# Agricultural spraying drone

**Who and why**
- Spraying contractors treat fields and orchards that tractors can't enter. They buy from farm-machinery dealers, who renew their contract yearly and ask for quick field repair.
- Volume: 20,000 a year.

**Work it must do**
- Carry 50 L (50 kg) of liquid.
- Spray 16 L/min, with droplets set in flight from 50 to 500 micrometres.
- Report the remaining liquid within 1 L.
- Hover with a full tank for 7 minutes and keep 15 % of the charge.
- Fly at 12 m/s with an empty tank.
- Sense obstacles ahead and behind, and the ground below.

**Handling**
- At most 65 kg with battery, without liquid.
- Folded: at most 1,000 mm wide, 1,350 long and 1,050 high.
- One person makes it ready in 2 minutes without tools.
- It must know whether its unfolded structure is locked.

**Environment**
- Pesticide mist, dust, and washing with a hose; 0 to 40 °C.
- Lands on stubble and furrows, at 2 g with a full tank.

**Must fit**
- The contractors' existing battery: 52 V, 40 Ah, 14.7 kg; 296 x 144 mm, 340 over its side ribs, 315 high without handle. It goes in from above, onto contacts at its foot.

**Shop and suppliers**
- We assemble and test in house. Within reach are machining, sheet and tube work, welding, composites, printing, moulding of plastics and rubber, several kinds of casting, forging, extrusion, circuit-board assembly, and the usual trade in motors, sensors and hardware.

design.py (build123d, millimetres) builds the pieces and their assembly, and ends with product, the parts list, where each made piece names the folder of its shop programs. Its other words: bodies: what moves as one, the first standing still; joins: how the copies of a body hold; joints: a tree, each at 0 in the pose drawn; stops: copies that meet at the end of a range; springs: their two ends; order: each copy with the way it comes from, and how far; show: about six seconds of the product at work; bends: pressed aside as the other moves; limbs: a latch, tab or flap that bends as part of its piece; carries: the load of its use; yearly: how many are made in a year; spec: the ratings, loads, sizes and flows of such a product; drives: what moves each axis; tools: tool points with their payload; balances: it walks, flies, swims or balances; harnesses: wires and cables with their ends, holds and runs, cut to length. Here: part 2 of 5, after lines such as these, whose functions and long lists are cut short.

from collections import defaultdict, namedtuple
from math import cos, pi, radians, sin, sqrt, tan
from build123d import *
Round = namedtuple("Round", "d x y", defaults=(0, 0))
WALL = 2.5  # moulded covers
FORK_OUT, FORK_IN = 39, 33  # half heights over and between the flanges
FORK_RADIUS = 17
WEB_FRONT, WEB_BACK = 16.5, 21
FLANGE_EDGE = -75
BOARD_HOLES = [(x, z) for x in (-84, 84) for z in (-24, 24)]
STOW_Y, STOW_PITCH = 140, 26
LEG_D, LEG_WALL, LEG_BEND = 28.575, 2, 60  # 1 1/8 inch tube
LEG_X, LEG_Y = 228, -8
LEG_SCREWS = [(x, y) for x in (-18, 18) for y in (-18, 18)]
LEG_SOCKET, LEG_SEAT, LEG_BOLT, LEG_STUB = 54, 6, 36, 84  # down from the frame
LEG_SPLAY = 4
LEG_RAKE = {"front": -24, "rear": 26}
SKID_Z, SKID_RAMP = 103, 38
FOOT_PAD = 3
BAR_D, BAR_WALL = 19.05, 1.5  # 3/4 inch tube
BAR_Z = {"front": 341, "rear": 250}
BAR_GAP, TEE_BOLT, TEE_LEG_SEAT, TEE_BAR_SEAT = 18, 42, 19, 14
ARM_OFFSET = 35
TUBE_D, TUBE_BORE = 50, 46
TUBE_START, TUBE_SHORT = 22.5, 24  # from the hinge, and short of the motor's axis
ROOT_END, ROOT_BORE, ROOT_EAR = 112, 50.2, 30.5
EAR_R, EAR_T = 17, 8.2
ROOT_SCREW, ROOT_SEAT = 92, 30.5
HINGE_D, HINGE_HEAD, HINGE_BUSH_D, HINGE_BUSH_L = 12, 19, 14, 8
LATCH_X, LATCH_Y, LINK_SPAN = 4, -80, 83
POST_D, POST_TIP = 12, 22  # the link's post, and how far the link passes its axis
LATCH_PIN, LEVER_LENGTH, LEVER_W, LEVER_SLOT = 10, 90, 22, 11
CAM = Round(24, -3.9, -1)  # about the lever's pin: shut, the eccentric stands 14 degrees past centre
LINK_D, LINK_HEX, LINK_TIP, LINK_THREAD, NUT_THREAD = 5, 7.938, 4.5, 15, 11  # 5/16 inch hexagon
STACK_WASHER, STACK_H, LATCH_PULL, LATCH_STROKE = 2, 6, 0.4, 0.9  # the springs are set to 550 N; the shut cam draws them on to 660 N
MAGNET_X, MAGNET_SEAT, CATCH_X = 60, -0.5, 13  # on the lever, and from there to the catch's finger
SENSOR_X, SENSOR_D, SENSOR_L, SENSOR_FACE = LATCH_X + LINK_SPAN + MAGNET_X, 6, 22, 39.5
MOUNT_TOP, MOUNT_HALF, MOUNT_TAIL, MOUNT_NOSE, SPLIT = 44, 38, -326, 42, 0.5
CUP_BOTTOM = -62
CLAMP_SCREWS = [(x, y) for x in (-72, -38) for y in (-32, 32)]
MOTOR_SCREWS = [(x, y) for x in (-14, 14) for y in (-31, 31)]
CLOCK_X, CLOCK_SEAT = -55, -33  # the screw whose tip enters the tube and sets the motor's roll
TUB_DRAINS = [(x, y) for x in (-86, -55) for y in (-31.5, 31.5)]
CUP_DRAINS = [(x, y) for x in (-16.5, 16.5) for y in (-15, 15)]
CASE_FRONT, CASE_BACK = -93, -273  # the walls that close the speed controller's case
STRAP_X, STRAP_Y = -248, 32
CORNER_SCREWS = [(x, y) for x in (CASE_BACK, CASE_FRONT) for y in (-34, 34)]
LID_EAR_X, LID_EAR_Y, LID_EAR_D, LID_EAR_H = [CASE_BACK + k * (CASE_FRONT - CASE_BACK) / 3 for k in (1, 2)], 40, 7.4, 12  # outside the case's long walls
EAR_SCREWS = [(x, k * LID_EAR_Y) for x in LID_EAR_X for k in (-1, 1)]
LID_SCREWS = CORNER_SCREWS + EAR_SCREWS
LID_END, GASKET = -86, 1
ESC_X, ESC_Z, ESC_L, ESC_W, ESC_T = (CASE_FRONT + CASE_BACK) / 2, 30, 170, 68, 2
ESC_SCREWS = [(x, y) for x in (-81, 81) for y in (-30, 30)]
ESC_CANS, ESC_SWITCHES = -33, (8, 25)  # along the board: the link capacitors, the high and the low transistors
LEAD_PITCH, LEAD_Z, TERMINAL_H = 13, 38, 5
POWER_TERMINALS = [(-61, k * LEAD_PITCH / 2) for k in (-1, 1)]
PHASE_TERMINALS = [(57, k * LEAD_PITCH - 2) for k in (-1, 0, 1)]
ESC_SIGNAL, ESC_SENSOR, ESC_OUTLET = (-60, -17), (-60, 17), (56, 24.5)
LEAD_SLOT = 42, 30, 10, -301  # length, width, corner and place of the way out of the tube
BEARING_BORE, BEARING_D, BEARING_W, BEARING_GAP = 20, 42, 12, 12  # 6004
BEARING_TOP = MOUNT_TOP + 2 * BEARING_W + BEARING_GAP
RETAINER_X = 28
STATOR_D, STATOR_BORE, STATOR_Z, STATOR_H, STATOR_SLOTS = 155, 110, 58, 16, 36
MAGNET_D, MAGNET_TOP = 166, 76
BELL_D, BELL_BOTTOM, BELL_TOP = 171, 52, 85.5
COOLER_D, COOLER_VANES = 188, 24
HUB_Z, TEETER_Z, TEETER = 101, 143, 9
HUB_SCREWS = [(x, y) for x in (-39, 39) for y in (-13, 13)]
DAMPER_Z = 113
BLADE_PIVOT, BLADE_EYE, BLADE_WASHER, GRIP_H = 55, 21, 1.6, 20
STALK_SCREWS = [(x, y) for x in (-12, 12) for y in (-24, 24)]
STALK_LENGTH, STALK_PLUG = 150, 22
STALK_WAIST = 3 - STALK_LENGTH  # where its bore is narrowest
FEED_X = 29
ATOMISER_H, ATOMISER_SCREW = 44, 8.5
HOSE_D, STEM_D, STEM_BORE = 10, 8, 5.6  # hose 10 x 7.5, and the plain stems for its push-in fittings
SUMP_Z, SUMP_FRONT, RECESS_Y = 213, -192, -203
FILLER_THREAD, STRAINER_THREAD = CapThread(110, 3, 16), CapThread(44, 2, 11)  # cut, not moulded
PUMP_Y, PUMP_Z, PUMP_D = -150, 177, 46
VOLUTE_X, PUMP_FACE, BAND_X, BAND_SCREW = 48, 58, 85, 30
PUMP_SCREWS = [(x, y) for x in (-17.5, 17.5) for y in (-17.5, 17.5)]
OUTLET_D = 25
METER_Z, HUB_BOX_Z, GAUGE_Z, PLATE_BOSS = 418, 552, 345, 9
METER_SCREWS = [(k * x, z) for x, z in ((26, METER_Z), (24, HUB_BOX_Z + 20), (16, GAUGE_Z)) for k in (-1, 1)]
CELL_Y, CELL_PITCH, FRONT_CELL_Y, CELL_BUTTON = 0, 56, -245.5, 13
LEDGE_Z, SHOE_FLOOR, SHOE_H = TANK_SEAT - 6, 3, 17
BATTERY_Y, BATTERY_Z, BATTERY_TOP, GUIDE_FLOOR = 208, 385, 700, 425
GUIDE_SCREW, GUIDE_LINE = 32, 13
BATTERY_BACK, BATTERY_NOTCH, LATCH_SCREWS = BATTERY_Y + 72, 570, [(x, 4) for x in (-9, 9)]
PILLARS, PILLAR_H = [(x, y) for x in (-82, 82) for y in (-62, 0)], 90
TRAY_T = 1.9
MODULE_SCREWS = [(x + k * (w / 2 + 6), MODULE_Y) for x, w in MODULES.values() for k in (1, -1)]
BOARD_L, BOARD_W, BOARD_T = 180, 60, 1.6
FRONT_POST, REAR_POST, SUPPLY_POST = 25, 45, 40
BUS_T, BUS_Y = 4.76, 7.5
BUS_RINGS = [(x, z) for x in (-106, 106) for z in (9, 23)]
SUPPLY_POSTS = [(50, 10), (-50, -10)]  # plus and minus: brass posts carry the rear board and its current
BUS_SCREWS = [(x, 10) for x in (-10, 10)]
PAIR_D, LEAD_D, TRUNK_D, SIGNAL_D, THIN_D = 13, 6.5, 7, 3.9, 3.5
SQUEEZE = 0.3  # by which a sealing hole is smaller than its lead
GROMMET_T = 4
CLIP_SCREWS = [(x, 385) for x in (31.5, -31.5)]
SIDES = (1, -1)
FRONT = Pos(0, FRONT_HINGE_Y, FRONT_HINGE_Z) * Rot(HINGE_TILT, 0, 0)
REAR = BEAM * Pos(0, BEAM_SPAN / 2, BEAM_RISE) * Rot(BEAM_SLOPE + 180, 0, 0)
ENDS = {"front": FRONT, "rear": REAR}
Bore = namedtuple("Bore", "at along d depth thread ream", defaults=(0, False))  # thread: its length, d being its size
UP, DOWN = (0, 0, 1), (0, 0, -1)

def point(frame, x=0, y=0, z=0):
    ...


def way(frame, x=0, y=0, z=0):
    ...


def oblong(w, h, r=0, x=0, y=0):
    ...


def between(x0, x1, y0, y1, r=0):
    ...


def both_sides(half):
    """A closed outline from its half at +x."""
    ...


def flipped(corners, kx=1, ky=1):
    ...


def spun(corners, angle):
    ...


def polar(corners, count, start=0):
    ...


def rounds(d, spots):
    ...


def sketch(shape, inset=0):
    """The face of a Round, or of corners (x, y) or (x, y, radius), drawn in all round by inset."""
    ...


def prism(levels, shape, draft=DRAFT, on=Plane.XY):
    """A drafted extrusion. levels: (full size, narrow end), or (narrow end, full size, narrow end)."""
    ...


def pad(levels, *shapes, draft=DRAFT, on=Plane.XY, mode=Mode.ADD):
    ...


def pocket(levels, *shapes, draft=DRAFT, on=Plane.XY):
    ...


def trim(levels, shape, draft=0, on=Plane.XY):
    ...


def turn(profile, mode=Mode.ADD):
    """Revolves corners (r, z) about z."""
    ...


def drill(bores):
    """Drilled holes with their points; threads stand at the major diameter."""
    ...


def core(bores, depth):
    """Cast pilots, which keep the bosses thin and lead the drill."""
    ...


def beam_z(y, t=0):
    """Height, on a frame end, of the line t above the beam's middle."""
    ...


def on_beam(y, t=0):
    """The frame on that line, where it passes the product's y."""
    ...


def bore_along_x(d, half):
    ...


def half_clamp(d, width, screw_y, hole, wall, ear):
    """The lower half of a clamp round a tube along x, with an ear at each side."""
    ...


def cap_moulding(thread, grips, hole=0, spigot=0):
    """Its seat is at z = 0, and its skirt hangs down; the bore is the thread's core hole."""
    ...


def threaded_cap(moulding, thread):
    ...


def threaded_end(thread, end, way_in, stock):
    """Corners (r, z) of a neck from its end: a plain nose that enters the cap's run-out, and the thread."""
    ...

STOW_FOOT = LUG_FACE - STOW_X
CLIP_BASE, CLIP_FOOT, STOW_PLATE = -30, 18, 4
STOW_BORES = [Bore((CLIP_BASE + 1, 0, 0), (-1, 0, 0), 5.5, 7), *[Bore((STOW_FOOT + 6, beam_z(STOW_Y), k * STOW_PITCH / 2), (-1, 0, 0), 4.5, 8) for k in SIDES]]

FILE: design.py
def stow_bracket_moulding():
    """A strut from the beam to the clip of the folded tube, which lies along z through the origin"""
    low, seat, back = beam_z(STOW_Y), CLIP_FOOT / 2 + 0.2, CLIP_BASE - STOW_PLATE
    strut = [(STOW_FOOT + 1, low - 18), (back + 1, -14), (back + 1, 15), (back - 27, 15, 10), (STOW_FOOT + 1, low + 20)]
    nut_window = [(back + 2, -9.5), (back + 2, 11.5), (back - 22, 11.5), (back - 22, -12.5), (back - 3, -12.5)]
    plate = [(back, 16), (CLIP_BASE, 16), (CLIP_BASE, seat + 2), (CLIP_BASE + 2, seat + 2), (CLIP_BASE + 2, seat), (CLIP_BASE, seat)]
    with BuildPart() as bracket:
        pad((-7.5, 0, 7.5), strut)
        for k in SIDES:
            loft([Plane.XY.offset(k * z) * sketch(strut, rim) for z, rim in ((7.5, 3), (1.6, 3.1))], ruled=True, mode=Mode.SUBTRACT)
            pocket((0, k * 8), nut_window, draft=-1)
        add(prism((-7.5, 0, 7.5), oblong(3, 200, 0, -80)) & Solid.extrude(Plane.XY.offset(-8) * sketch(strut, 1), (0, 0, 16)))
        pad((-20, 0, 20), plate + flipped(plate, 1, -1)[::-1], draft=0.5)
        pad((-20, 0, 20), between(STOW_FOOT, STOW_FOOT + 4, low - 20, low + 22), draft=0.5)
    return bracket.part


def make_stow_bracket():
    with BuildPart() as bracket:
        add(stow_bracket_moulding())
        drill(STOW_BORES)
    return bracket.part


def make_battery_guide():
    """A channel for the battery's rib, closed at its foot; z points from the beam to the battery"""
    holes = [(i * GUIDE_SCREW, point(on_beam(BATTERY_Y + k * GUIDE_SCREW, GUIDE_LINE)).Z - GUIDE_FLOOR) for i in SIDES for k in SIDES]
    with BuildPart() as guide:
        pad((0, 3.5), both_sides([(26, -14, 5), (41, 40, 8), (41, 92, 8), (27, 150, 5)]))
        outer, inner = [(19.2, -4, 4), (19.2, 125), (24, 146)], [(20.5, 147), (15.2, 125), (15.05, 0, 0.5)]
        pad((3, 20), both_sides(outer + inner), draft=0.5)
        pad((3, 16), *[between(x - 1.2, x + 1.2, -12, -3) for x in (-12, 0, 12)])
        pocket((0, 3.5), *rounds(4.5, holes), draft=-1)
    return guide.part


LATCH_FOOT = 4
BATTERY_LATCH_BORES = [Bore((x, y, -FORK_OUT - LATCH_FOOT - 1), UP, 4.5, LATCH_FOOT + 2) for x, y in LATCH_SCREWS]
LATCH_KNEE = tuple(point(REAR.inverse(), 0, BATTERY_BACK + 1.5, 515))  # where the tongue begins to bend


def battery_latch_moulding():
    """In the frame of the rear casting. A tongue whose hook springs into the battery's notch; a finger pulls its tab back"""
    back, hook, seat = BATTERY_BACK + 0.05, BATTERY_NOTCH + 0.2, -FORK_OUT
    tongue = [(back, 506, 9), (back, hook, 0), (back - 3, hook, 0), (back - 3, hook + 4, 2), (back + 10, hook + 30, 1), (back + 12.4, hook + 28.8, 1),
              (back - 0.4, hook + 3.6, 0.6), (back + 2.8, hook + 3.6, 1.6), (back + 2.8, 509, 6)]
    tongue = [(p.Y, p.Z, r) for y, z, r in tongue for p in [point(REAR.inverse(), 0, y, z)]]
    with BuildPart() as latch:
        pad((-16, 0, 16), [(-5, seat - LATCH_FOOT, 1), (-5, seat), (WEB_BACK, seat), *tongue, (WEB_BACK - 1, seat - LATCH_FOOT, 6)], draft=0.5, on=Plane.YZ)
    return latch.part


def make_battery_latch():
    with BuildPart() as latch:
        add(battery_latch_moulding())
        drill(BATTERY_LATCH_BORES)
    return latch.part


TRAY_OUTLINE = both_sides([(100, -72, 6), (186, -58, 6), (186, 14, 4)])


def make_avionics_tray():
    with BuildPart() as tray:
        with BuildSketch():
            add(sketch(TRAY_OUTLINE))
            with Locations(PILLARS):
                Circle(2.25, mode=Mode.SUBTRACT)
            with Locations(MODULE_SCREWS):
                Circle(1.7, mode=Mode.SUBTRACT)
        extrude(amount=TRAY_T)
    return tray.part


STANDOFF_SEAT = BUS_T + SUPPLY_POST - REAR_POST


def make_bus_carrier():
    """Keeps the bus plates off the rear web; a rib parts them from end to end, and sleeves cover the standoffs' feet.
    z = 0 is the face that they lie on"""
    deep = WEB_FRONT - BUS_Y
    with BuildPart() as carrier:
        pad((-deep, 0), oblong(238, 61, 4))
        pocket((-deep, -2.5), oblong(233, 56, 2))
        pad((-2, -deep), *rounds(10, BOARD_HOLES))
        pocket((-2.5, 0), *[between(-22, 22, k * 1.6, k * 22, 2) for k in SIDES], *rounds(7, [(k * x, k * z) for x, z in BUS_RINGS for k in SIDES] + SUPPLY_POSTS), draft=0)
        pad((-0.5, 9), oblong(232, 2.4), *rounds(12, BOARD_HOLES))
        pocket((STANDOFF_SEAT, 9), *rounds(8.6, BOARD_HOLES), draft=-1)
        pocket((-deep, 0), *rounds(4.4, BOARD_HOLES), draft=-0.5)
    return carrier.part


BULKHEAD_X, BULKHEAD_T = 197, 6
BULKHEAD_HALF = [(WEB_FRONT, FORK_IN - 0.4, 1), (FLANGE_EDGE, FORK_IN + 1.2), (FLANGE_EDGE, FORK_OUT), (FLANGE_EDGE - 3, FORK_OUT)]
BULKHEAD_OUTLINE = BULKHEAD_HALF + flipped(BULKHEAD_HALF, 1, -1)[::-1]
BULKHEAD_WAYS = {"plus": Round(LEAD_D - SQUEEZE, -24, 14), "minus": Round(LEAD_D - SQUEEZE, -24, 3), "signal": Round(SIGNAL_D - SQUEEZE, -29, -8)}


def make_bulkhead():
    """Closes one end of the rear channel against web, flanges and tail cover, and grips the arm's leads.
    A knife cut from its outer edge to each hole lets them in"""
    with BuildPart() as bulkhead:
        pad((0, BULKHEAD_T), BULKHEAD_OUTLINE, draft=0)
        pocket((0, BULKHEAD_T), *BULKHEAD_WAYS.values(), draft=0)
    return bulkhead.part


BUS_OUTLINE = both_sides([(115, 2.5, 2), (115, 29.5, 2), (97, 29.5, 2), (92, 17.5, 3)])
BUS_BORES = [Bore((x, z, BUS_T), DOWN, 5, 9, 9) for x, z in BUS_RINGS] + [Bore((x, z, BUS_T), DOWN, 6.6, 6) for x, z in BUS_SCREWS]
BUS_BORES += [Bore((*SUPPLY_POSTS[0], BUS_T), DOWN, 4, 9, 9)]


def make_bus_plate():
    with BuildPart() as plate:
        extrude(sketch(BUS_OUTLINE), BUS_T, dir=UP)
        drill(BUS_BORES)
    return plate.part


# ---------------------------------------------------------------- legs


def leg_seat(end, side):
    """Under the frame, z up."""
    if end == "front":
        return FRONT * Pos(side * LEG_X, LEG_Y, -FORK_OUT)
    return REAR * Pos(side * LEG_X, LEG_Y, FORK_OUT) * Rot(180, 0, 0)


def leg_line(end, side):
    """The knee under a leg's socket, and the way down from it."""
    splay, rake = radians(LEG_SPLAY), radians(LEG_RAKE[end])
    return point(leg_seat(end, side), z=-LEG_STUB), Vector(side * sin(splay), cos(splay) * sin(rake), -cos(splay) * cos(rake))


def leg_foot(end, side):
    """The corner of a foot's bend, the way up from it to the skid, and the bend's centre."""
    knee, down = leg_line(end, side)
    ramp = radians(SKID_RAMP)
    up = Vector(down.X / down.Z * sin(ramp), cos(ramp) * (1 if end == "front" else -1), sin(ramp)).normalized()
    inward = (up - down).normalized() * (LEG_BEND / cos(radians(down.get_angle(up)) / 2))
    height = FOOT_PAD + LEG_D / 2 + LEG_BEND * sqrt(1 - down.cross(up).normalized().Z ** 2) - inward.Z
    corner = knee + down * ((height - knee.Z) / down.Z)
    return corner, up, corner + inward


def leg_corners(side):
    halves = []
    for end in ENDS:
        corner, up, _ = leg_foot(end, side)
        halves.append([point(leg_seat(end, side), z=-LEG_SEAT), leg_line(end, side)[0], corner, corner + up * ((SKID_Z - corner.Z) / up.Z)])
    return halves[0] + halves[1][::-1]


def tee_frame(end, side):
    """Where the crossbar meets the leg: x outward along the bar, y up."""
    knee, down = leg_line(end, side)
    return Location(Plane(knee + down * ((BAR_Z[end] - knee.Z) / down.Z), x_dir=(side, 0, 0), z_dir=down.cross(Vector(side, 0, 0))))


def leg_bores(side):
    frames = [f for end in ENDS for f in (tee_frame(end, side), leg_seat(end, side) * Pos(0, 0, -LEG_BOLT) * Rot(90, 0, 0))]
    return [Bore(point(f, z=LEG_D / 2 + 1), way(f, z=-1), 4.5, LEG_D + 2) for f in frames]


def leg_hoop(side):
    corners = leg_corners(side)
    with BuildPart() as hoop:
        with BuildLine() as path:
            start = corners[0]
            for before, here, after in zip(corners, corners[1:], corners[2:]):
                a, b = (here - before).normalized(), (after - here).normalized()
                reach = LEG_BEND * tan(radians(a.get_angle(b)) / 2)
                Line(start, here - a * reach)
                start = here + b * reach
                TangentArc(here - a * reach, start, tangent=a)
            Line(start, corners[-1])
        with BuildSketch(Plane(corners[0], x_dir=(1, 0, 0), z_dir=corners[1] - corners[0])):
            Circle(LEG_D / 2)
            Circle(LEG_D / 2 - LEG_WALL, mode=Mode.SUBTRACT)
        sweep(path=path.wire())
        drill(leg_bores(side))
    return hoop.part


def make_right_leg():
    return leg_hoop(1)


def make_left_leg():
    return leg_hoop(-1)


LEG_MOUNT_FLAT = 19
LEG_MOUNT_BORES = [Bore((0, -22, -LEG_BOLT), (0, 1, 0), 4.5, 44)]


def leg_mount_casting():
    with BuildPart() as mount:
        pad((0, -5), oblong(47, 47, 5))
        pad((-4, -LEG_SOCKET), Round(37.5))
        pad((-4, -LEG_SOCKET + 6), oblong(12, 2 * LEG_MOUNT_FLAT + 0.6, 1.5), draft=0.6)
        pocket((-LEG_SOCKET, -LEG_SEAT), Round(LEG_D + 1), draft=0.5)
        pocket((0, -LEG_SEAT), Round(22), draft=-3)
        pocket((0, -5), *rounds(4.5, LEG_SCREWS), draft=-3)
    return mount.part


def make_leg_mount():
    with BuildPart() as mount:
        add(leg_mount_casting())
        drill(LEG_MOUNT_BORES)
    return mount.part


def crossbar_half(end):
    return tee_frame(end, 1).position.X - BAR_GAP


def crossbar_bores(end):
    return [Bore((k * (tee_frame(end, 1).position.X - TEE_BOLT), 0, BAR_D / 2 + 1), DOWN, 4.5, BAR_D + 2) for k in SIDES]


def crossbar(end):
    with BuildPart() as bar:
        with BuildSketch(Plane.YZ):
            Circle(BAR_D / 2)
            Circle(BAR_D / 2 - BAR_WALL, mode=Mode.SUBTRACT)
        extrude(amount=crossbar_half(end), both=True)
        drill(crossbar_bores(end))
    return bar.part


def make_front_crossbar():
    return crossbar("front")


def make_rear_crossbar():
    return crossbar("rear")


ALONG_LEG = Plane(Rot(0, 0, LEG_SPLAY) * Rot(90, 0, 0))


def tee_rooms():
    return [prism((-45, 45), Round(LEG_D), 0, ALONG_LEG), prism((-60, 0), Round(BAR_D), 0, Plane.YZ)]


def make_tee_half_a():
    with BuildPart() as tee:
        add(prism((-40, 40), Round(LEG_D + 6), 0, ALONG_LEG) & prism((SPLIT, 22), spun(oblong(50, 72), LEG_SPLAY)))
        add(prism((-60, -5), Round(BAR_D + 6), 0, Plane.YZ) & prism((SPLIT, 22), oblong(108, 40)))
        pad((SPLIT, 4), [(-18, 33), (-44, 11), (-44, -11), (-13, -35)])
        pad((10, TEE_LEG_SEAT), Round(11))
        pad((6, TEE_BAR_SEAT), Round(11, -TEE_BOLT))
        add(tee_rooms(), mode=Mode.SUBTRACT)
        pocket((0, 22), Round(4.4), Round(4.4, -TEE_BOLT), draft=0)
    return tee.part


def make_tee_half_b():
    with BuildPart() as tee:
        add(make_tee_half_a())
        mirror(about=Plane.XY, mode=Mode.REPLACE)
    return tee.part


def leg_bend(d, half_angle):
    """A length of the foot's bend, whose centre is the origin and whose axis is x."""
    return Solid.revolve(Plane.XZ.rotated((-half_angle, 0, 0)) * sketch(Round(d, 0, -LEG_BEND)), 2 * half_angle, Axis.X)


def make_foot_pad():
    """A rubber shoe under the bend."""
    with BuildPart() as shoe:
        add(leg_bend(LEG_D + 2 * FOOT_PAD, 28))
        add(leg_bend(LEG_D + 0.1, 34), mode=Mode.SUBTRACT)
        trim((-LEG_BEND - 2, -LEG_BEND - 20), oblong(50, 46), 3)
    return shoe.part


# ---------------------------------------------------------------- hinge and latch

ROOT_PIVOT = [Bore((0, 0, ROOT_EAR), DOWN, HINGE_BUSH_D, 2 * ROOT_EAR + 2, ream=True)]
CAM_SEAT = Round(CAM.d + 1, LATCH_X + LINK_SPAN + LATCH_PULL + CAM.x + 0.5, LATCH_Y + CAM.y)
RAIL_END = CAM_SEAT.x - CAM_SEAT.d / 2 + 1.2  # the seat's depth keeps the shut cam from sliding off
ROOT_TAPS = {k: [Bore((ROOT_SCREW, -ARM_OFFSET, k * ROOT_SEAT), (0, 0, -k), 5, 9, 9)] for k in SIDES}
ROOT_SPOT = 14  # spot face under the screw's head


def arm_root_casting():
    """A socket on a bulkhead, with two ears for the hinge bolt and two rails for the latch's cam."""
    face, tube = FORK_RADIUS, -ARM_OFFSET
    half = [(EAR_R + 1, 32, 3), (-20, 32, 2), (-24, 38, 2), (-45, 38, 4), (-64, 15, 10), (-66, 12)]
    ear = [(face + 1, EAR_R + 0.7), (-34, EAR_R - 0.2, EAR_R), (face + 1, -50)]
    rib = [(face, EAR_R - 0.5), (face + 8, EAR_R - 1.5), (86, -22), (face, -24)]
    with BuildPart() as root:
        pad((face, TUBE_START), half + flipped(half, 1, -1)[::-1], draft=1.5, on=Plane.YZ)
        pad((face + 1, ROOT_END), Round(60, tube), draft=0.6, on=Plane.YZ)
        pad((face + 1, ROOT_END - 4), oblong(13, 64, 1.5, tube), draft=0.6, on=Plane.YZ)
        for k in SIDES:
            pad((face, RAIL_END), between(LATCH_Y - 8.5, -60, k * 5, k * 11.6, 1.5), draft=0.6, on=Plane.YZ)
            add(prism((face, -20), between(-50, 20, k * (ROOT_EAR - EAR_T), k * (ROOT_EAR + 0.6)), 0.6, Plane.YZ) & prism((-40, 40), ear, 0))
            add(prism((face + 1, 90), between(-30, 20, k * 20, k * 25), on=Plane.YZ) & prism((-40, 40), rib, 0))
        pocket((ROOT_END, TUBE_START), Round(ROOT_BORE - 0.4, tube), draft=0.5, on=Plane.YZ)
        pocket((TUBE_START, face), Round(44, tube), draft=-12, on=Plane.YZ)
        pocket((face, -20), Round(47, tube), draft=-1, on=Plane.YZ)  # the way of the core that forms that opening
        pocket((-12, 12), CAM_SEAT, draft=0)
    return root.part


def make_arm_root():
    with BuildPart() as root:
        add(arm_root_casting())
        pocket((ROOT_END, TUBE_START), Round(ROOT_BORE, -ARM_OFFSET), draft=0, on=Plane.YZ)
        pocket((ROOT_END, ROOT_END - 1), Round(ROOT_BORE + 1.2, -ARM_OFFSET), draft=45, on=Plane.YZ)
        for k in SIDES:
            pocket((k * ROOT_EAR, k * 40), between(-30, FORK_RADIUS, -60, 30), draft=0)
            pocket((k * ROOT_SEAT, k * 40), Round(ROOT_SPOT, ROOT_SCREW, -ARM_OFFSET), draft=0)
        drill(ROOT_PIVOT + ROOT_TAPS[1] + ROOT_TAPS[-1])
    return root.part


HINGE_BOLT_L, HINGE_SHANK = 2 * FORK_OUT - 0.3, HINGE_D - 0.05
HINGE_BOLT_BORES = [Bore((0, 0, -HINGE_BOLT_L), UP, 6, 17, 13)]


def pin_profile(d, length, head_d, head_h):
    return [(0, -length), (d / 2 - 0.6, -length), (d / 2, 0.6 - length), (d / 2, 0), (head_d / 2, 0), (head_d / 2, head_h - 1), (head_d / 2 - 1, head_h), (0, head_h)]


def make_hinge_bolt():
    with BuildPart() as bolt:
        turn(pin_profile(HINGE_SHANK, HINGE_BOLT_L, HINGE_HEAD, 5))
        with BuildSketch(Plane.XY.offset(5)):
            RegularPolygon(3, 6, major_radius=False)
        extrude(amount=-3.5, mode=Mode.SUBTRACT)
        drill(HINGE_BOLT_BORES)
    return bolt.part


WAVE_GAP = 1.8  # fitted height of the wave washer, DIN 137 B 12: 1.2 thick, 2.5 free
# diameter, length under the head, groove's diameter, its distance from the head, its width (DIN 6799)
LATCH_POST_SIZES = POST_D - 0.06, 84, 9, 2 * FORK_OUT + WAVE_GAP - 0.2, 1.3
TEETER_PIN_SIZES = 9.94, 67, 8, 61.95, 1.1
LATCH_POST_BORES = [Bore((POST_D / 2 + 1, 0, -FORK_OUT - WAVE_GAP), (-1, 0, 0), LINK_D + 0.2, POST_D + 3)]
LEVER_PIN_BORES = [Bore((-LATCH_PIN / 2 - 1, 0, 0), (1, 0, 0), LINK_D, LATCH_PIN + 5, LATCH_PIN + 5)]


def clevis_pin(d, length, groove, grip, width, bores=()):
    with BuildPart() as pin:
        turn(pin_profile(d, length, round(d) + 6, 3))
        turn(between(groove / 2, d, -grip - width, -grip), Mode.SUBTRACT)
        if bores:
            drill(bores)
    return pin.part


def make_latch_post():
    return clevis_pin(*LATCH_POST_SIZES, LATCH_POST_BORES)


def make_teeter_pin():
    return clevis_pin(*TEETER_PIN_SIZES)


LINK_SHOULDER = LATCH_POST_SIZES[0] / 2


def make_latch_link():
    """Along z from the post's axis. Its tail slides in the post and carries the springs; turning the hexagon sets the cam's draw."""
    with BuildPart() as link:
        pad((-POST_TIP, LINK_SPAN + LINK_TIP), Round(LINK_D), draft=0)
        with BuildSketch(Plane.XY.offset(LINK_SHOULDER)):
            RegularPolygon(LINK_HEX / 2, 6, major_radius=False)
        extrude(amount=LINK_SPAN + LINK_TIP - LINK_THREAD - LINK_SHOULDER)
    return link.part


def make_lever_pin():
    with BuildPart() as pin:
        Cylinder(LATCH_PIN / 2 + 0.02, LEVER_W)  # tight in the nylon lever, which so stays where it is put
        chamfer(pin.edges().filter_by(GeomType.CIRCLE), 0.5)
        drill(LEVER_PIN_BORES)
    return pin.part


LEVER_BORES = [Bore((0, 0, LEVER_W / 2 + 1), DOWN, LATCH_PIN, LEVER_W + 2, ream=True)]


def latch_lever_moulding():
    """An eccentric with a handle. The arm lies at +y."""
    mid, parting = CAM.y, -CAM.y
    handle = [(CAM.x, mid + 11.9), (CAM.x, mid - 11.9), (14, -10, 20), (40, -5, 30), (LEVER_LENGTH - 0.2, -4, 2), (LEVER_LENGTH, mid),
              (LEVER_LENGTH - 0.2, 2, 2), (40, 5, 30), (14, 9.5, 20)]
    half = [(-20, LEVER_W / 2), (24, LEVER_W / 2, 20), (52, 6, 30), (LEVER_LENGTH + 5, 4.5)]
    hollow = [(13, 8.2, 1), (24, 8.2, 5), (52, 2.8, 5), (LEVER_LENGTH - 4, 1.6, 0.8)]
    with BuildPart() as lever:
        pad((-20, 20), CAM, handle, draft=0)
        trim((-15, parting, 15), half + flipped(half, 1, -1)[::-1], 0.6, Plane.XZ)
        for w in (-15, 15):
            pocket((parting, w), between(-25, 10, -LEVER_SLOT / 2, LEVER_SLOT / 2, 1), draft=-0.6, on=Plane.XZ)
        floor = [(5, -8), (42, MAGNET_SEAT), (LEVER_LENGTH, MAGNET_SEAT), (LEVER_LENGTH, 14), (5, 14)]
        add(prism((-13, 9), hollow + flipped(hollow, 1, -1)[::-1], 0.6, Plane.XZ) & prism((-20, 20), floor, 0), mode=Mode.SUBTRACT)
        pad((0.5 - MAGNET_SEAT, -MAGNET_SEAT - 3), oblong(6.6, 8, 0, MAGNET_X), on=Plane.XZ)  # the magnet's socket
        pocket((-MAGNET_SEAT, -MAGNET_SEAT - 3), Round(4.05, MAGNET_X), draft=-0.6, on=Plane.XZ)
    return lever.part


def make_latch_lever():
    with BuildPart() as lever:
        add(latch_lever_moulding())
        drill(LEVER_BORES)
    return lever.part


CATCH_ROOT, CATCH_HOOK, CATCH_TOP, CATCH_SIDE = 28, 50, 60, 6


def catch_underside():
    return bore_along_x(TUBE_D + 0.1, 60)


def catch_window():
    """The core that forms the hook's underside."""
    return prism((CATCH_HOOK, 20), between(CATCH_X - 5.2, CATCH_X + 5.2, 3.2, CATCH_SIDE), -0.6)


def sensor_seat():
    return prism((SENSOR_FACE, 20), Round(SENSOR_D + 0.05), -0.5)


def make_lever_catch():
    """Bonded on the tube, which lies along x; z points to the lever. The finger's hook snaps over the shut lever and must be
    thumbed aside to open it. The boss holds the Hall switch, which sees the lever's magnet only when the arm is locked"""
    finger = [(CATCH_SIDE, 24), (CATCH_SIDE + 2.6, 24), (CATCH_SIDE + 1.8, CATCH_TOP, 0.6), (CATCH_SIDE + 0.3, CATCH_TOP, 0.6), (CATCH_SIDE, CATCH_HOOK + 5.5),
              (3.6, CATCH_HOOK + 0.8), (3.6, CATCH_HOOK), (CATCH_SIDE, CATCH_HOOK)]
    with BuildPart() as catch:
        add(bore_along_x(TUBE_D + 5, 30) & prism((18, 30), between(-9, CATCH_X + 9, -15, 15, 3)))
        pad((24, SENSOR_FACE), Round(SENSOR_D + 4.6))
        add(prism((0, 30), finger, 0, Plane.YZ) & prism((24, CATCH_TOP + 1), oblong(10, 30, 0, CATCH_X), 0.6))
        add([catch_underside(), catch_window(), sensor_seat()], mode=Mode.SUBTRACT)
    return catch.part


# ---------------------------------------------------------------- motor mount and speed controller

MOUNT_BORES = ([Bore((x, y, SPLIT), UP, 5, 16, 16) for x, y in CLAMP_SCREWS] + [Bore((STRAP_X, k * STRAP_Y, SPLIT), UP, 4, 15, 12.5) for k in SIDES]
               + [Bore((x, y, MOUNT_TOP), DOWN, 3, 10, 8) for x, y in LID_SCREWS] + [Bore((ESC_X + x, y, ESC_Z), DOWN, 3, 9, 7.5) for x, y in ESC_SCREWS])
BRIDGE_X = ESC_X + sum(ESC_SWITCHES) / 2
NOTCH_HALF, NOTCH_DEPTH = 30.5, 14  # for the two grommets
MOUNT_WALL, MOUNT_FLARE = 3, 21


def tube_room():
    return prism((MOUNT_TAIL - 5, -TUBE_SHORT + 2), Round(TUBE_D), 0, Plane.YZ) & prism((-30, 0, 30), between(MOUNT_TAIL - 10, -TUBE_SHORT + 0.6, -40, 40))


def under_seat():
    return prism((SPLIT, ESC_Z - GASKET - 3.5), oblong(35, 70, 2, BRIDGE_X))


def mount_room():
    wall, half_wall = MOUNT_WALL, GROMMET_T / 2
    inside = MOUNT_HALF + 0.8 - wall
    with BuildPart() as room:
        pad((MOUNT_TOP, SPLIT + wall), between(MOUNT_TAIL + wall, CASE_BACK - half_wall, -inside, inside, 5), between(CASE_BACK + half_wall, CASE_FRONT - half_wall, -inside, inside, 2),
            [(CASE_FRONT + half_wall, -inside, 2), (MOUNT_NOSE - wall, -inside, 17), (MOUNT_NOSE - wall, inside, 17), (CASE_FRONT + half_wall, inside, 2)])
        pad((MOUNT_TOP, SPLIT + wall), Round(108 - 2.2 * wall), draft=MOUNT_FLARE)
        add(prism((MOUNT_TAIL, 0), Round(TUBE_D + 2 * wall), 0, Plane.YZ) & prism((0, 30), between(MOUNT_TAIL - 10, -TUBE_SHORT + 4, -40, 40)), mode=Mode.SUBTRACT)
        pocket((0, ESC_Z - GASKET), oblong(41, 90, 0, BRIDGE_X))
        pocket((0, MOUNT_TOP), *rounds(17.5, MOTOR_SCREWS), *[oblong(7.4, 14, 3.6, x, y + y / 10) for x, y in CORNER_SCREWS])
        pocket((0, ESC_Z), *[oblong(7, 18, 3.4, ESC_X + x, y + y / 6) for x, y in ESC_SCREWS])
        pocket((0, 13), *rounds(10.5, CLAMP_SCREWS), draft=2)
        pocket((0, 20), *[Round(10.5, STRAP_X, k * STRAP_Y) for k in SIDES], draft=2)
    return room.part


def motor_mount_casting():
    """A tub astride the tube. It flares under the motor, where it drains; behind that come the speed controller's sealed case,
    with a seat that takes the transistors' heat, and the well in which the leads rise from the tube."""
    half = MOUNT_HALF + 0.8
    with BuildPart() as mount:
        pad((MOUNT_TOP, SPLIT), [(MOUNT_TAIL, -half, 8), (MOUNT_NOSE, -half, 20), (MOUNT_NOSE, half, 20), (MOUNT_TAIL, half, 8)])
        pad((MOUNT_TOP, SPLIT + 3), Round(108), draft=MOUNT_FLARE)
        pad((MOUNT_TOP, MOUNT_TOP - LID_EAR_H), *rounds(LID_EAR_D, EAR_SCREWS), draft=1.5)
        add(mount_room(), mode=Mode.SUBTRACT)
        add([tube_room(), under_seat()], mode=Mode.SUBTRACT)
        pocket((SPLIT, MOUNT_TOP - 5), *rounds(11, MOTOR_SCREWS))
        pocket((MOUNT_TOP - 5, MOUNT_TOP), *rounds(6, MOTOR_SCREWS), draft=3)
        core(MOUNT_BORES[:4], 11)
        pocket((15, 35), oblong(*LEAD_SLOT), draft=-1)
        pocket((SPLIT, SPLIT + MOUNT_WALL), oblong(36, 36, 12, 4), *rounds(4.3, TUB_DRAINS), draft=3)
        pocket((MOUNT_TOP, MOUNT_TOP - NOTCH_DEPTH), *[oblong(7, 2 * NOTCH_HALF, 0, x) for x in (CASE_BACK, CASE_FRONT)], draft=3)
    return mount.part

def make_motor_mount():
    with BuildPart() as mount:
        add(motor_mount_casting())
        drill(MOUNT_BORES)
    return mount.part


CUP_BORES = [Bore((x, y, CUP_BOTTOM), UP, 3, 9, 9) for x, y in STALK_SCREWS] + [Bore((CLOCK_X, 0, CLOCK_SEAT), UP, 5, 12, 12)]
CLAMP_EAR, CLAMP_TAIL = 6, -84


def mount_clamp_casting():
    """The lower half of the clamp, and the cup in which hose and cable turn down to the stalk."""
    wall = 3
    cup = lambda less: [(-27 + less, less - MOUNT_HALF, 8 - less), (MOUNT_NOSE + 2 - less, less - MOUNT_HALF, 22 - less),
                        (MOUNT_NOSE + 2 - less, MOUNT_HALF - less, 22 - less), (-27 + less, MOUNT_HALF - less, 8 - less)]
    with BuildPart() as clamp:
        add(prism((CLAMP_TAIL - 2, -20), Round(TUBE_D + 7), 0, Plane.YZ) & prism((-SPLIT, -32), between(CLAMP_TAIL, 0, -40, 40)))
        pad((-SPLIT, -SPLIT - CLAMP_EAR), between(CLAMP_TAIL, -10, 0.3 - MOUNT_HALF, MOUNT_HALF - 0.3, 5))
        pad((-SPLIT, CUP_BOTTOM), cup(0), draft=2.5)
        fillet(clamp.edges().group_by(Axis.Z)[0], 4)
        pocket((-SPLIT, CUP_BOTTOM + wall), cup(wall), draft=2.5)
        pad((CUP_BOTTOM + 1, CUP_BOTTOM + 7), *rounds(8, STALK_SCREWS), draft=3)
        pad((-20, CLOCK_SEAT), Round(12, CLOCK_X), draft=2)
        add(clamp_room(), mode=Mode.SUBTRACT)
        pocket((-SPLIT - CLAMP_EAR, -30), *rounds(9.4, CLAMP_SCREWS), draft=-1)
        pocket((-SPLIT, -SPLIT - CLAMP_EAR), *rounds(5.4, CLAMP_SCREWS), *rounds(4, TUB_DRAINS[2:]), draft=-2.5)
        pocket((CUP_BOTTOM, CUP_BOTTOM + wall), Round(HOSE_D + 3), Round(HOSE_D + 3, FEED_X), *rounds(4, CUP_DRAINS), draft=-3)
    return clamp.part


def clamp_room():
    return prism((CLAMP_TAIL - 5, -15), Round(TUBE_D), 0, Plane.YZ)


def make_mount_clamp():
    with BuildPart() as clamp:
        add(mount_clamp_casting())
        drill(CUP_BORES)
    return clamp.part


def make_mount_strap():
    return half_clamp(TUBE_D, 18, STRAP_Y, 4.5, 2.8, 4)


LID_HALF, LID_TIP = MOUNT_HALF + 0.8, LID_EAR_Y + LID_EAR_D / 2
LID_EARS = [corner for x in LID_EAR_X for corner in ((x - 6, LID_HALF, 2), (x - 3, LID_TIP, 3), (x + 3, LID_TIP, 3), (x + 6, LID_HALF, 2))]
LID_SIDE = [(MOUNT_TAIL, LID_HALF, 8), *LID_EARS, (LID_END, LID_HALF, 8)]
LID_OUTLINE = flipped(LID_SIDE, ky=-1) + LID_SIDE[::-1]
LID_T = 3
THERMAL_PAD = oblong(38, 67, 3, BRIDGE_X)
LID_RIBS, TRANSISTOR_TOP = [between(ESC_X + x - 2.6, ESC_X + x + 2.6, -33, 19.5, 1.5) for x in ESC_SWITCHES], ESC_Z + ESC_T + 2.4


def make_controller_lid():
    """Finned. Two ribs press on the transistors through thermal strips, and so press the board onto its seat."""
    with BuildPart() as lid:
        pad((0, LID_T), LID_OUTLINE, draft=1.5)
        pad((LID_T - 0.5, 14), *[oblong(100, 2.6, 1, CASE_FRONT - 54, 7 * k) for k in range(-4, 5)], draft=2)
        pad((LID_T - 0.5, LID_T + 2), oblong(48, 64, 5, ESC_X + ESC_CANS), draft=10)
        pocket((0, 2.5), oblong(42, 58, 3, ESC_X + ESC_CANS), draft=10)
        pad((0, TRANSISTOR_TOP - MOUNT_TOP), *LID_RIBS, draft=2)
        pocket((0, LID_T), *rounds(3.4, LID_SCREWS), draft=-3)
    return lid.part


GASKET_WINDOW = oblong(ESC_L + 2, ESC_W + 2, 4, ESC_X)


def make_controller_gasket():
    with BuildPart() as gasket:
        pad((0, GASKET), LID_OUTLINE, draft=0)
        pocket((0, GASKET), GASKET_WINDOW, *rounds(3.2, LID_SCREWS), draft=0)
    return gasket.part


CASE_NOTCH = both_sides([(NOTCH_HALF - 0.5, -NOTCH_DEPTH), (NOTCH_HALF + 0.1, 0)])
LEAD_LEVEL = LEAD_Z - MOUNT_TOP
PHASE_WAYS = {**{phase: Round(LEAD_D - SQUEEZE, y, LEAD_LEVEL) for phase, (_, y) in zip("UVW", PHASE_TERMINALS)}, "outlet": Round(TRUNK_D - SQUEEZE, ESC_OUTLET[1] - 0.5, LEAD_LEVEL - 2)}
LEAD_WAYS = {**{pole: Round(LEAD_D - SQUEEZE, y, LEAD_LEVEL) for pole, (_, y) in zip(("plus", "minus"), POWER_TERMINALS)},
             "signal": Round(SIGNAL_D - SQUEEZE, ESC_SIGNAL[1] + 2, LEAD_LEVEL - 1), "sensor": Round(THIN_D - SQUEEZE, ESC_SENSOR[1] - 2, LEAD_LEVEL - 1)}


def case_grommet(ways):
    """Fills a notch of the controller's case; the leads run along z. A knife cut from the top edge to each hole lets them in"""
    with BuildPart() as grommet:
        pad((0, GROMMET_T), CASE_NOTCH, draft=0)
        pocket((0, GROMMET_T), *ways.values(), draft=0)
    return grommet.part


def make_phase_grommet():
    return case_grommet(PHASE_WAYS)


def make_lead_grommet():
    return case_grommet(LEAD_WAYS)


# ---------------------------------------------------------------- motor

BASE_BORES = ([Bore((x, y, MOUNT_TOP), UP, 5, 15, 15) for x, y in MOTOR_SCREWS] + [Bore((k * RETAINER_X, 0, MOUNT_TOP), UP, 3, 10, 8) for k in SIDES])
BASE_D, BASE_TOP, SEAT_TOP, STOCK = 164, BEARING_TOP + 3, STATOR_Z + STATOR_H, 0.4


def motor_base_casting():
    """A pierced floor that guards the windings, with the stator's seat and the bearing tube."""
    low, floor, seat, bore = MOUNT_TOP - STOCK, MOUNT_TOP + 3.5, STATOR_BORE / 2, BEARING_D / 2
    with BuildPart() as base:
        turn([(bore - 0.3, low), (BASE_D / 2, low), (BASE_D / 2 - 0.2, floor + 3), (BASE_D / 2 - 2.6, floor + 3), (BASE_D / 2 - 3.6, floor), (seat + 3.6, floor), (seat + 2.8, floor + 1),
              (seat + 2.5, STATOR_Z + STOCK), (seat + 0.7, STATOR_Z + STOCK), (seat + 0.3, SEAT_TOP), (seat - 2.6, SEAT_TOP), (seat - 3.2, floor, 1.5),
              (bore + 4.6, floor, 1.5), (bore + 3.8, BASE_TOP, 1), (bore - 2.6, BASE_TOP), (bore - 2.4, BEARING_TOP - STOCK), (bore - 0.9, BEARING_TOP - STOCK)])
        pad((floor - 1, 68), *polar(between(bore + 2, seat - 1, -1.7, 1.7), 6, 30), draft=1.5)
        pad((floor - 1, MOUNT_TOP + 12), *rounds(11, MOTOR_SCREWS), *rounds(7.5, [(k * RETAINER_X, 0) for k in SIDES]), draft=2)
        core([bore._replace(at=(*bore.at[:2], low)) for bore in BASE_BORES], 9.5)
        pocket((low, floor + 0.1), *polar([(60, -17, 3), (73, -21, 3), (77, 0, 30), (73, 21, 3), (60, 17, 3)], 8), draft=-3)
    return base.part


def make_motor_base():
    seat, bore = STATOR_BORE / 2 - 0.03, BEARING_D / 2
    with BuildPart() as base:
        add(motor_base_casting())
        turn([(0, 40), (90, 40), (90, MOUNT_TOP), (bore + 0.5, MOUNT_TOP), (bore, MOUNT_TOP + 0.5), (bore, BEARING_TOP), (0, BEARING_TOP)], Mode.SUBTRACT)  # 42 H7
        turn([(seat, STATOR_Z), (seat + 4, STATOR_Z), (seat + 4, SEAT_TOP + 1), (seat - 1.5, SEAT_TOP + 1), (seat, SEAT_TOP - 0.5)], Mode.SUBTRACT)
        drill(BASE_BORES)
    return base.part


SPACER_D, SPACER_WALL = 41.275, 2  # 1 5/8 inch tube


def make_bearing_spacer():
    with BuildPart() as spacer:
        turn(between(SPACER_D / 2 - SPACER_WALL, SPACER_D / 2, 0, BEARING_GAP))
    return spacer.part


SHAFT_SPACER_D, SHAFT_SPACER_WALL = 25.4, 2.4  # 1 inch tube


def make_shaft_spacer():
    """Backs the upper bearing's inner ring while the shaft is pressed in."""
    with BuildPart() as spacer:
        turn(between(SHAFT_SPACER_D / 2 - SHAFT_SPACER_WALL, SHAFT_SPACER_D / 2, 0, BEARING_GAP))
    return spacer.part


RETAINER_T = 1.52
RETAINER_OUTLINE = [(40, 0, 5), (0, 25.5, 21), (-40, 0, 5), (0, -25.5, 21)]


def make_bearing_cover():
    with BuildPart() as cover:
        pad((0, RETAINER_T), RETAINER_OUTLINE, draft=0)
        pocket((0, RETAINER_T), Round(34), *[Round(3.4, k * RETAINER_X) for k in SIDES], draft=0)
    return cover.part


SHIM = 0.5
CLIP_SEAT = MOUNT_TOP - SHIM
SHAFT_END, SHAFT_TOP, SHAFT_HEAD = CLIP_SEAT - 4, HUB_Z + 3, 24
JOURNAL, SHAFT_SEAT = BEARING_BORE + 0.006, BEARING_BORE + 0.06  # k5 in the bearings; pressed in the bell
CLIP_GROOVE, CLIP_W = 19, 1.3  # DIN 471, 20 x 1.2


def make_motor_shaft():
    r, seat, head = JOURNAL / 2, SHAFT_SEAT / 2, SHAFT_HEAD / 2
    with BuildPart() as shaft:
        turn([(0, SHAFT_END), (r - 0.8, SHAFT_END), (r, SHAFT_END + 0.8), (r, BEARING_TOP + 1), (seat, BEARING_TOP + 2), (seat, HUB_Z),
              (head, HUB_Z), (head, SHAFT_TOP), (0, SHAFT_TOP)])
        turn(between(CLIP_GROOVE / 2, head, CLIP_SEAT - CLIP_W, CLIP_SEAT), Mode.SUBTRACT)
    return shaft.part


BELL_BORES = [Bore((x, y, HUB_Z), DOWN, 5, 14, 11.5) for x, y in HUB_SCREWS]


def motor_bell_casting():
    r, seat, under = BELL_D / 2, MAGNET_D / 2, BELL_TOP - 3.5
    with BuildPart() as bell:
        turn([(9.6, BEARING_TOP - STOCK), (13.2, BEARING_TOP - STOCK), (13.4, BASE_TOP + 1.5, 0.8), (27, BASE_TOP + 1.5), (30, under), (seat - 3.3, under, 1.5), (seat - 3, MAGNET_TOP - STOCK),
              (seat - 0.7, MAGNET_TOP - STOCK), (seat - 0.3, BELL_BOTTOM), (r, BELL_BOTTOM), (r - 0.5, BELL_TOP - 0.6), (r - 1.1, BELL_TOP), (32, BELL_TOP), (28, BELL_TOP + 3),
              (15.6, BELL_TOP + 3, 1.5), (15, HUB_Z + STOCK), (9.2, HUB_Z + STOCK)])
        spokes = [spun(between(13, 40, -2, 2), k * 18.4 + a) for k in SIDES for a in (0, 180)]
        pad((BELL_TOP - 0.5, HUB_Z - 4), *spokes, draft=2)
        pad((BELL_TOP - 0.5, HUB_Z), *rounds(11.5, HUB_SCREWS), draft=2)
        core(BELL_BORES, 13.5)
        pocket((under, BELL_TOP), *polar([(50, -13, 4), (70, -21, 4), (75, 0, 30), (70, 21, 4), (50, 13, 4)], 8), draft=-3)
    return bell.part


def make_motor_bell():
    seat = MAGNET_D / 2 + 0.03
    with BuildPart() as bell:
        add(motor_bell_casting())
        turn([(60, BELL_BOTTOM - 1), (seat + 1.5, BELL_BOTTOM - 1), (seat, BELL_BOTTOM + 0.5), (seat, MAGNET_TOP), (60, MAGNET_TOP)], Mode.SUBTRACT)
        pocket((BEARING_TOP - 1, HUB_Z + 1), Round(BEARING_BORE), draft=0)
        for face, out in ((BEARING_TOP, -1), (HUB_Z, 1)):  # the hub is faced at both ends
            pocket((face, face + out), Round(34), draft=0)
        drill(BELL_BORES)
    return bell.part


def make_cooling_cover():
    """A radial fan: its vanes stand on the bell and throw the air out through the ring of slots."""
    r, rim = COOLER_D / 2, BELL_TOP + 4
    with BuildPart() as cover:
        pad((HUB_Z, BELL_TOP), *polar([(60, -0.9), (85, -1.8), (85, 1.8), (60, 0.9)], COOLER_VANES))
        turn([(0, HUB_Z - 1), (52, HUB_Z - 1), (r, rim + 1), (r, HUB_Z + 1), (0, HUB_Z + 1)], Mode.SUBTRACT)
        turn([(16, HUB_Z - WALL), (52, HUB_Z - WALL), (r - 2, rim), (r, rim), (r - 0.2, rim + WALL, 1), (52, HUB_Z), (16, HUB_Z)])
        pocket((HUB_Z - WALL, HUB_Z), *rounds(11, HUB_SCREWS), draft=0)
    return cover.part


YOKE_FOOT, YOKE_OUT = 5.5, 30.8
TEETER_STOP = between(-26, 26, 21, 25, 1.5)  # a rib at each side of the damper, on which the grip lands
YOKE_BORES = [Bore((YOKE_OUT + 2, 0, TEETER_Z), (-1, 0, 0), 10, 2 * YOKE_OUT + 4, ream=True)]


def hub_yoke_casting():
    cheek = both_sides([(24.5, HUB_Z + 2), (21, TEETER_Z + 16, 13)])
    with BuildPart() as yoke:
        pad((HUB_Z, HUB_Z + YOKE_FOOT), oblong(94, 51, 12), draft=2)
        for k in SIDES:
            add(prism((HUB_Z + 2, TEETER_Z + 20), between(k * 23.3, k * (YOKE_OUT + 0.4), -30, 30), 0.7) & prism((-40, 40), cheek, 0, Plane.YZ))
        pad((HUB_Z + 2, DAMPER_Z), oblong(52, 44, 2), draft=2)
        for k in SIDES:
            landing = Plane(Pos(0, 0, TEETER_Z) * Rot(-k * TEETER, 0, 0)).offset(-GRIP_H)
            add(prism((HUB_Z + 2, TEETER_Z - GRIP_H), flipped(TEETER_STOP, ky=k), 2).split(landing, Keep.BOTTOM))
        pocket((HUB_Z, DAMPER_Z - 4), Round(SHAFT_HEAD + 0.4), *[oblong(47, 4.4, 1.5, 0, k * 17) for k in SIDES], *[oblong(9, 25, 2, k * 19) for k in SIDES], draft=2.5)
        pocket((HUB_Z, HUB_Z + YOKE_FOOT), *rounds(5.3, HUB_SCREWS), draft=-3)
    return yoke.part


def make_hub_yoke():
    with BuildPart() as yoke:
        add(hub_yoke_casting())
        drill(YOKE_BORES)
    return yoke.part


DAMPER = oblong(38, 40, 4)


def make_teeter_damper():
    with BuildPart() as damper:
        extrude(sketch(DAMPER), TEETER_Z - GRIP_H - DAMPER_Z)
    return damper.part


BUSH_D, GRIP_SEAT = 12, GRIP_H - 2


def make_blade_grip():
    """One of two like plates that close round the teeter bush and hold the blades' eyes between them."""
    under = BLADE_EYE / 2 + BLADE_WASHER
    pivots = [(0, k * BLADE_PIVOT) for k in SIDES]
    with BuildPart() as grip:
        pad((under, GRIP_H), oblong(46, 2 * BLADE_PIVOT + 48, 22), draft=1.2)
        pad((under, 0), oblong(45, 52, 4), draft=2)
        pocket((GRIP_H, 4), *[oblong(35, 9, 2.5, 0, k * 16) for k in SIDES], draft=2.5)
        pocket((GRIP_H, 11.5), oblong(35, 14, 2.5), draft=3)
        pocket((GRIP_H, GRIP_SEAT), *rounds(24, pivots), draft=10)
        pocket((-30, 30), Round(BUSH_D), draft=0, on=Plane.YZ)
        pocket((under, GRIP_SEAT), *rounds(8.2, pivots), draft=-2)
    return grip.part


def make_blade_washer():
    with BuildPart() as washer:
        turn(between(6.2, 22, 0, BLADE_WASHER))
    return washer.part


# ---------------------------------------------------------------- sprayers

STALK_BORES = [Bore((0, k * 17, STALK_PLUG / 2 - STALK_LENGTH), (0, -k, 0), 2.3, 8) for k in SIDES]


def stalk_radius(z):
    """Outside, z down from the flange; the foot is a taper plug for the atomiser."""
    return 19 + z * tan(radians(1.2))


def spray_stalk_moulding():
    top, foot = stalk_radius(0), stalk_radius(-STALK_LENGTH)
    with BuildPart() as stalk:
        pad((0, -4), oblong(42, 60, 7), draft=2)
        turn([(0, 0), (top, 0), (foot, -STALK_LENGTH), (0, -STALK_LENGTH)])
        add(prism((-3, -100), oblong(3.6, 70), 0.5) & prism((-5, 5), both_sides([(29, -3), (16, -95)]), 0, Plane.YZ))
        turn([(0, 0), (top - 3, 0), (foot - 2.4, 30 - STALK_LENGTH), (foot - 5.2, 18 - STALK_LENGTH), (foot - 5.5, STALK_WAIST),
              (foot - 3, STALK_WAIST), (foot - 2.9, -STALK_LENGTH), (0, -STALK_LENGTH)], Mode.SUBTRACT)
        pocket((0, -4), *rounds(3.4, STALK_SCREWS), *rounds(4, CUP_DRAINS), draft=-1)
    return stalk.part


def make_spray_stalk():
    with BuildPart() as stalk:
        add(spray_stalk_moulding())
        drill(STALK_BORES)
    return stalk.part


SOCKET_R = 19
ATOMISER_BORES = [Bore((0, k * (SOCKET_R + 1), STALK_PLUG / 2), (0, -k, 0), 3.2, 6) for k in SIDES]
DECK_T, JACKET_D, STEM_H = 3, 43, 16
SKIRT_Z = -DECK_T - ATOMISER_H - 2.5
DISC_Z = SKIRT_Z - 6
DECK_SEAL = 30, 2  # O-ring


def atomiser_housing_moulding():
    """From the top: the stalk's socket and the feed stem, the jacket in which the liquid runs round the motor and cools it,
    and the skirt over the disc"""
    jacket, groove = JACKET_D / 2, DECK_SEAL[0] / 2
    with BuildPart() as housing:
        turn([(4.5, 0), (stalk_radius(-STALK_LENGTH) + 0.25, 0), (stalk_radius(STALK_PLUG - STALK_LENGTH) + 0.25, STALK_PLUG), (SOCKET_R - 0.2, STALK_PLUG), (SOCKET_R + 0.1, 0, 1),
              (jacket + 2.5, 0, 2), (jacket + 3.2, SKIRT_Z + 2.5, 1), (41.8, SKIRT_Z + 2.5, 2.5), (42, DISC_Z - 1), (39.6, DISC_Z - 1), (39.4, SKIRT_Z, 0.8), (4.5, SKIRT_Z)])
        pad((0, SKIRT_Z + 2), between(21, FEED_X + 5.7, -5.7, 5.7, 5), draft=-0.7)
        pad((0, STEM_H), Round(STEM_D + 0.12, FEED_X), draft=0.5)  # at size where the valve's collet and O-ring grip
        pocket((-DECK_T, SKIRT_Z), Round(JACKET_D), between(15, FEED_X + 3.3, -3.3, 3.3, 3), draft=-0.7)
        pocket((-DECK_T, STEM_H), Round(STEM_BORE + 0.3, FEED_X), draft=0.5)
        turn(between(groove, groove + 2.7, -DECK_T, 1.5 - DECK_T), Mode.SUBTRACT)
        pocket((-DECK_T, 0), *[Round(3.4, k * ATOMISER_SCREW) for k in SIDES], draft=0)
    return housing.part


def make_feed_plate():
    """Welded under the jacket. The liquid leaves all round the shaft, onto the disc's hub"""
    with BuildPart() as plate:
        turn([(5.3, 0), (38, 0), (37.9, -2), (8, -2), (7, -3.5), (5.2, -3.5)])
    return plate.part


def make_atomiser_housing():
    with BuildPart() as housing:
        add(atomiser_housing_moulding())
        drill(ATOMISER_BORES)
    return housing.part


def flatted(d, flat, levels, draft=0):
    """A shaft with one flat."""
    return prism(levels, Round(d), draft) & prism(levels, between(-d, flat, -d, d), draft)


def make_spray_disc():
    """Ribs lead the liquid from the hub to a notched rim"""
    teeth = [c for tooth in polar([(40, -0.7), (40, 0.7), (38.4, 2.5)], 48) for c in tooth]
    with BuildPart() as disc:
        pad((-8, -5.5), teeth, draft=0)
        turn([(0, -6), (10.5, -6), (7, -3.5, 4), (5.5, 0), (0, 0)])
        pad((-6, -2), *polar(between(14, 38, -0.7, 0.7), 12), *polar(between(26, 38, -0.7, 0.7), 12, 15))
        add(flatted(6.1, 2.55, (-9, 1)), mode=Mode.SUBTRACT)
    return disc.part


# ---------------------------------------------------------------- pumps

STRAINER_D, STRAINER_LOW, STRAINER_TOP, MESH_D = STRAINER_THREAD.d, -34, SUMP_Z - PUMP_Z, 28
SPIGOT_D, SPIGOT_END, INLET_D = 22, 36, 16


def strainer_chamber():
    with BuildPart() as chamber:
        for z, d in (((STRAINER_LOW, STRAINER_TOP - 3), STRAINER_D - 6), ((STRAINER_TOP - 3, STRAINER_TOP - 2), MESH_D + 0.2)):
            pad(z, Round(d), draft=0.7, on=Plane.XY.rotated((0, 0, 90)))
    return chamber.part


def make_strainer_housing(stock=0):
    """Welded under the sump. A spigot goes to each pump, and a cap closes the foot."""
    r = STRAINER_D / 2
    with BuildPart() as housing:
        turn([(0, STRAINER_LOW), *threaded_end(STRAINER_THREAD, STRAINER_LOW, 1, stock), (r + 0.4, STRAINER_LOW + STRAINER_THREAD.length + 3),
              (r + 0.7, 0), (r + 0.2, STRAINER_TOP), (0, STRAINER_TOP)])
        pad((-SPIGOT_END, SPIGOT_END), Round(SPIGOT_D), draft=0, on=Plane.YZ)
        pad((-29, 29), Round(SPIGOT_D + 3), draft=0, on=Plane.YZ)
        add(strainer_chamber(), mode=Mode.SUBTRACT)
        pocket((STRAINER_TOP - 3, STRAINER_TOP), Round(OUTLET_D), draft=0)
        for k in SIDES:
            pocket((k * SPIGOT_END, k * 10), Round(INLET_D + 0.6), draft=0.6, on=Plane.YZ)
    return housing.part


def strainer_cap_moulding():
    """Its spigot centres the strainer."""
    return cap_moulding(STRAINER_THREAD, 8, spigot=MESH_D - 1.1)


def make_strainer_cap():
    return threaded_cap(strainer_cap_moulding(), STRAINER_THREAD)


OUTLET_END = 44


def make_pump_volute():
    """About z, with z = 0 through the outlet; the strainer's spigot enters from below and the motor closes the top."""
    face, mouth = PUMP_FACE - VOLUTE_X, 27 - VOLUTE_X
    seal = 32 - VOLUTE_X
    with BuildPart() as volute:
        turn([(0, mouth), (15.6, mouth), (15.9, -9, 1), (22.8, -9, 3), (23, 0), (22.8, face), (0, face)])
        pad((-3, 0, face), *rounds(8, PUMP_SCREWS))
        pad((-8, mouth + 1), *polar(between(15, 20, -1.2, 1.2), 12, 15))
        pad((15, OUTLET_END), Round(STEM_D), draft=0, on=Plane.XZ)
        turn([(0, mouth), (12.65, mouth), (12.6, seal), (11.15, seal), (11.05, -9), (INLET_D / 2 + 0.1, -9), (INLET_D / 2, -6), (19.8, -6, 1), (20, face), (0, face)], Mode.SUBTRACT)
        pocket((OUTLET_END, 15), Round(STEM_BORE + 0.3), draft=0.5, on=Plane.XZ)
        pocket((face, -0.5), *rounds(2.3, PUMP_SCREWS), draft=0.5)
    return volute.part


def make_impeller():
    with BuildPart() as impeller:
        pad((2, 4), Round(35), draft=0)
        pad((2, -5.4), Round(9))
        pad((2, -5.3), *polar([(7, 1.5), (12, 1), (16.5, -3), (17, -1.6), (12.6, 2.5), (7, 3)], 6))
        add(flatted(5.3, 2.15, (-5.4, 4), 0.6), mode=Mode.SUBTRACT)
    return impeller.part


def make_pump_saddle():
    """Welded under the sump, with a tab up its front. The pump lies along x through the origin."""
    top, front = SUMP_Z - PUMP_Z, SUMP_FRONT - PUMP_Y
    screws = [(0, k * BAND_SCREW) for k in SIDES]
    with BuildPart() as room:
        pad((top, SPLIT + 3), between(-8, 8, front - 0.2, 34, 1))
        pocket((-20, 20), Round(PUMP_D + 6), draft=0, on=Plane.YZ)
        pocket((0, 14), *rounds(9, screws))
    with BuildPart() as saddle:
        pad((top, SPLIT), between(-11, 11, front - 3.6, 37, 2))
        add(room.part, mode=Mode.SUBTRACT)
        pad((top, top + 32), between(-9, 9, front - 3.6, front - 0.2), draft=0.6)
        pocket((-20, 20), Round(PUMP_D), draft=0, on=Plane.YZ)
        pocket((SPLIT, 11.5), *rounds(2.8, screws), draft=0.5)
    return saddle.part


def make_pump_band():
    with BuildPart() as band:
        add(half_clamp(PUMP_D, 20, BAND_SCREW, 3.9, 3, 3.5))
        pad((-PUMP_D / 2 - 1, -41), oblong(17, 3.4, 1), draft=1.5)  # the tank stands on these feet when it is out
    return band.part


def make_tank_shoe():
    """Welded under the tank in a jig. It sits over a load cell's button, so that the tank can't slide"""
    r = CELL_BUTTON / 2 + 0.8
    with BuildPart() as shoe:
        turn([(0, 0), (11.6, 0), (11.3, -SHOE_H), (r + 1.7, -SHOE_H), (r + 0.2, 1.5 - SHOE_H), (r, -SHOE_FLOOR), (0, -SHOE_FLOOR)])
    return shoe.part


def make_meter_plate():
    """Welded into the tank's recess, so that no screw goes through the wall; y is the product's height."""
    with BuildPart() as plate:
        pad((0, 2.5), between(-36, 36, GAUGE_Z - 8, HUB_BOX_Z + 28, 6))
        pad((2, PLATE_BOSS), *rounds(7, METER_SCREWS + CLIP_SCREWS))
        pocket((PLATE_BOSS, 1.5), *rounds(2.3, METER_SCREWS + CLIP_SCREWS), draft=0.5)
    return plate.part


# ---------------------------------------------------------------- circuit boards, bare


def bare_board(length, width, thick, holes):
    with BuildPart() as board:
        with BuildSketch():
            RectangleRounded(length, width, 3)
        extrude(amount=thick)
        pocket((0, thick), *holes, draft=0)
    return board.part


def make_controller_board():
    return bare_board(ESC_L, ESC_W, ESC_T, rounds(3.2, ESC_SCREWS))


def make_front_board():
    return bare_board(BOARD_L, BOARD_W, BOARD_T, rounds(4.3, BOARD_HOLES))


def make_rear_board():
    return bare_board(BOARD_L, BOARD_W, BOARD_T, rounds(4.3, BOARD_HOLES + SUPPLY_POSTS))
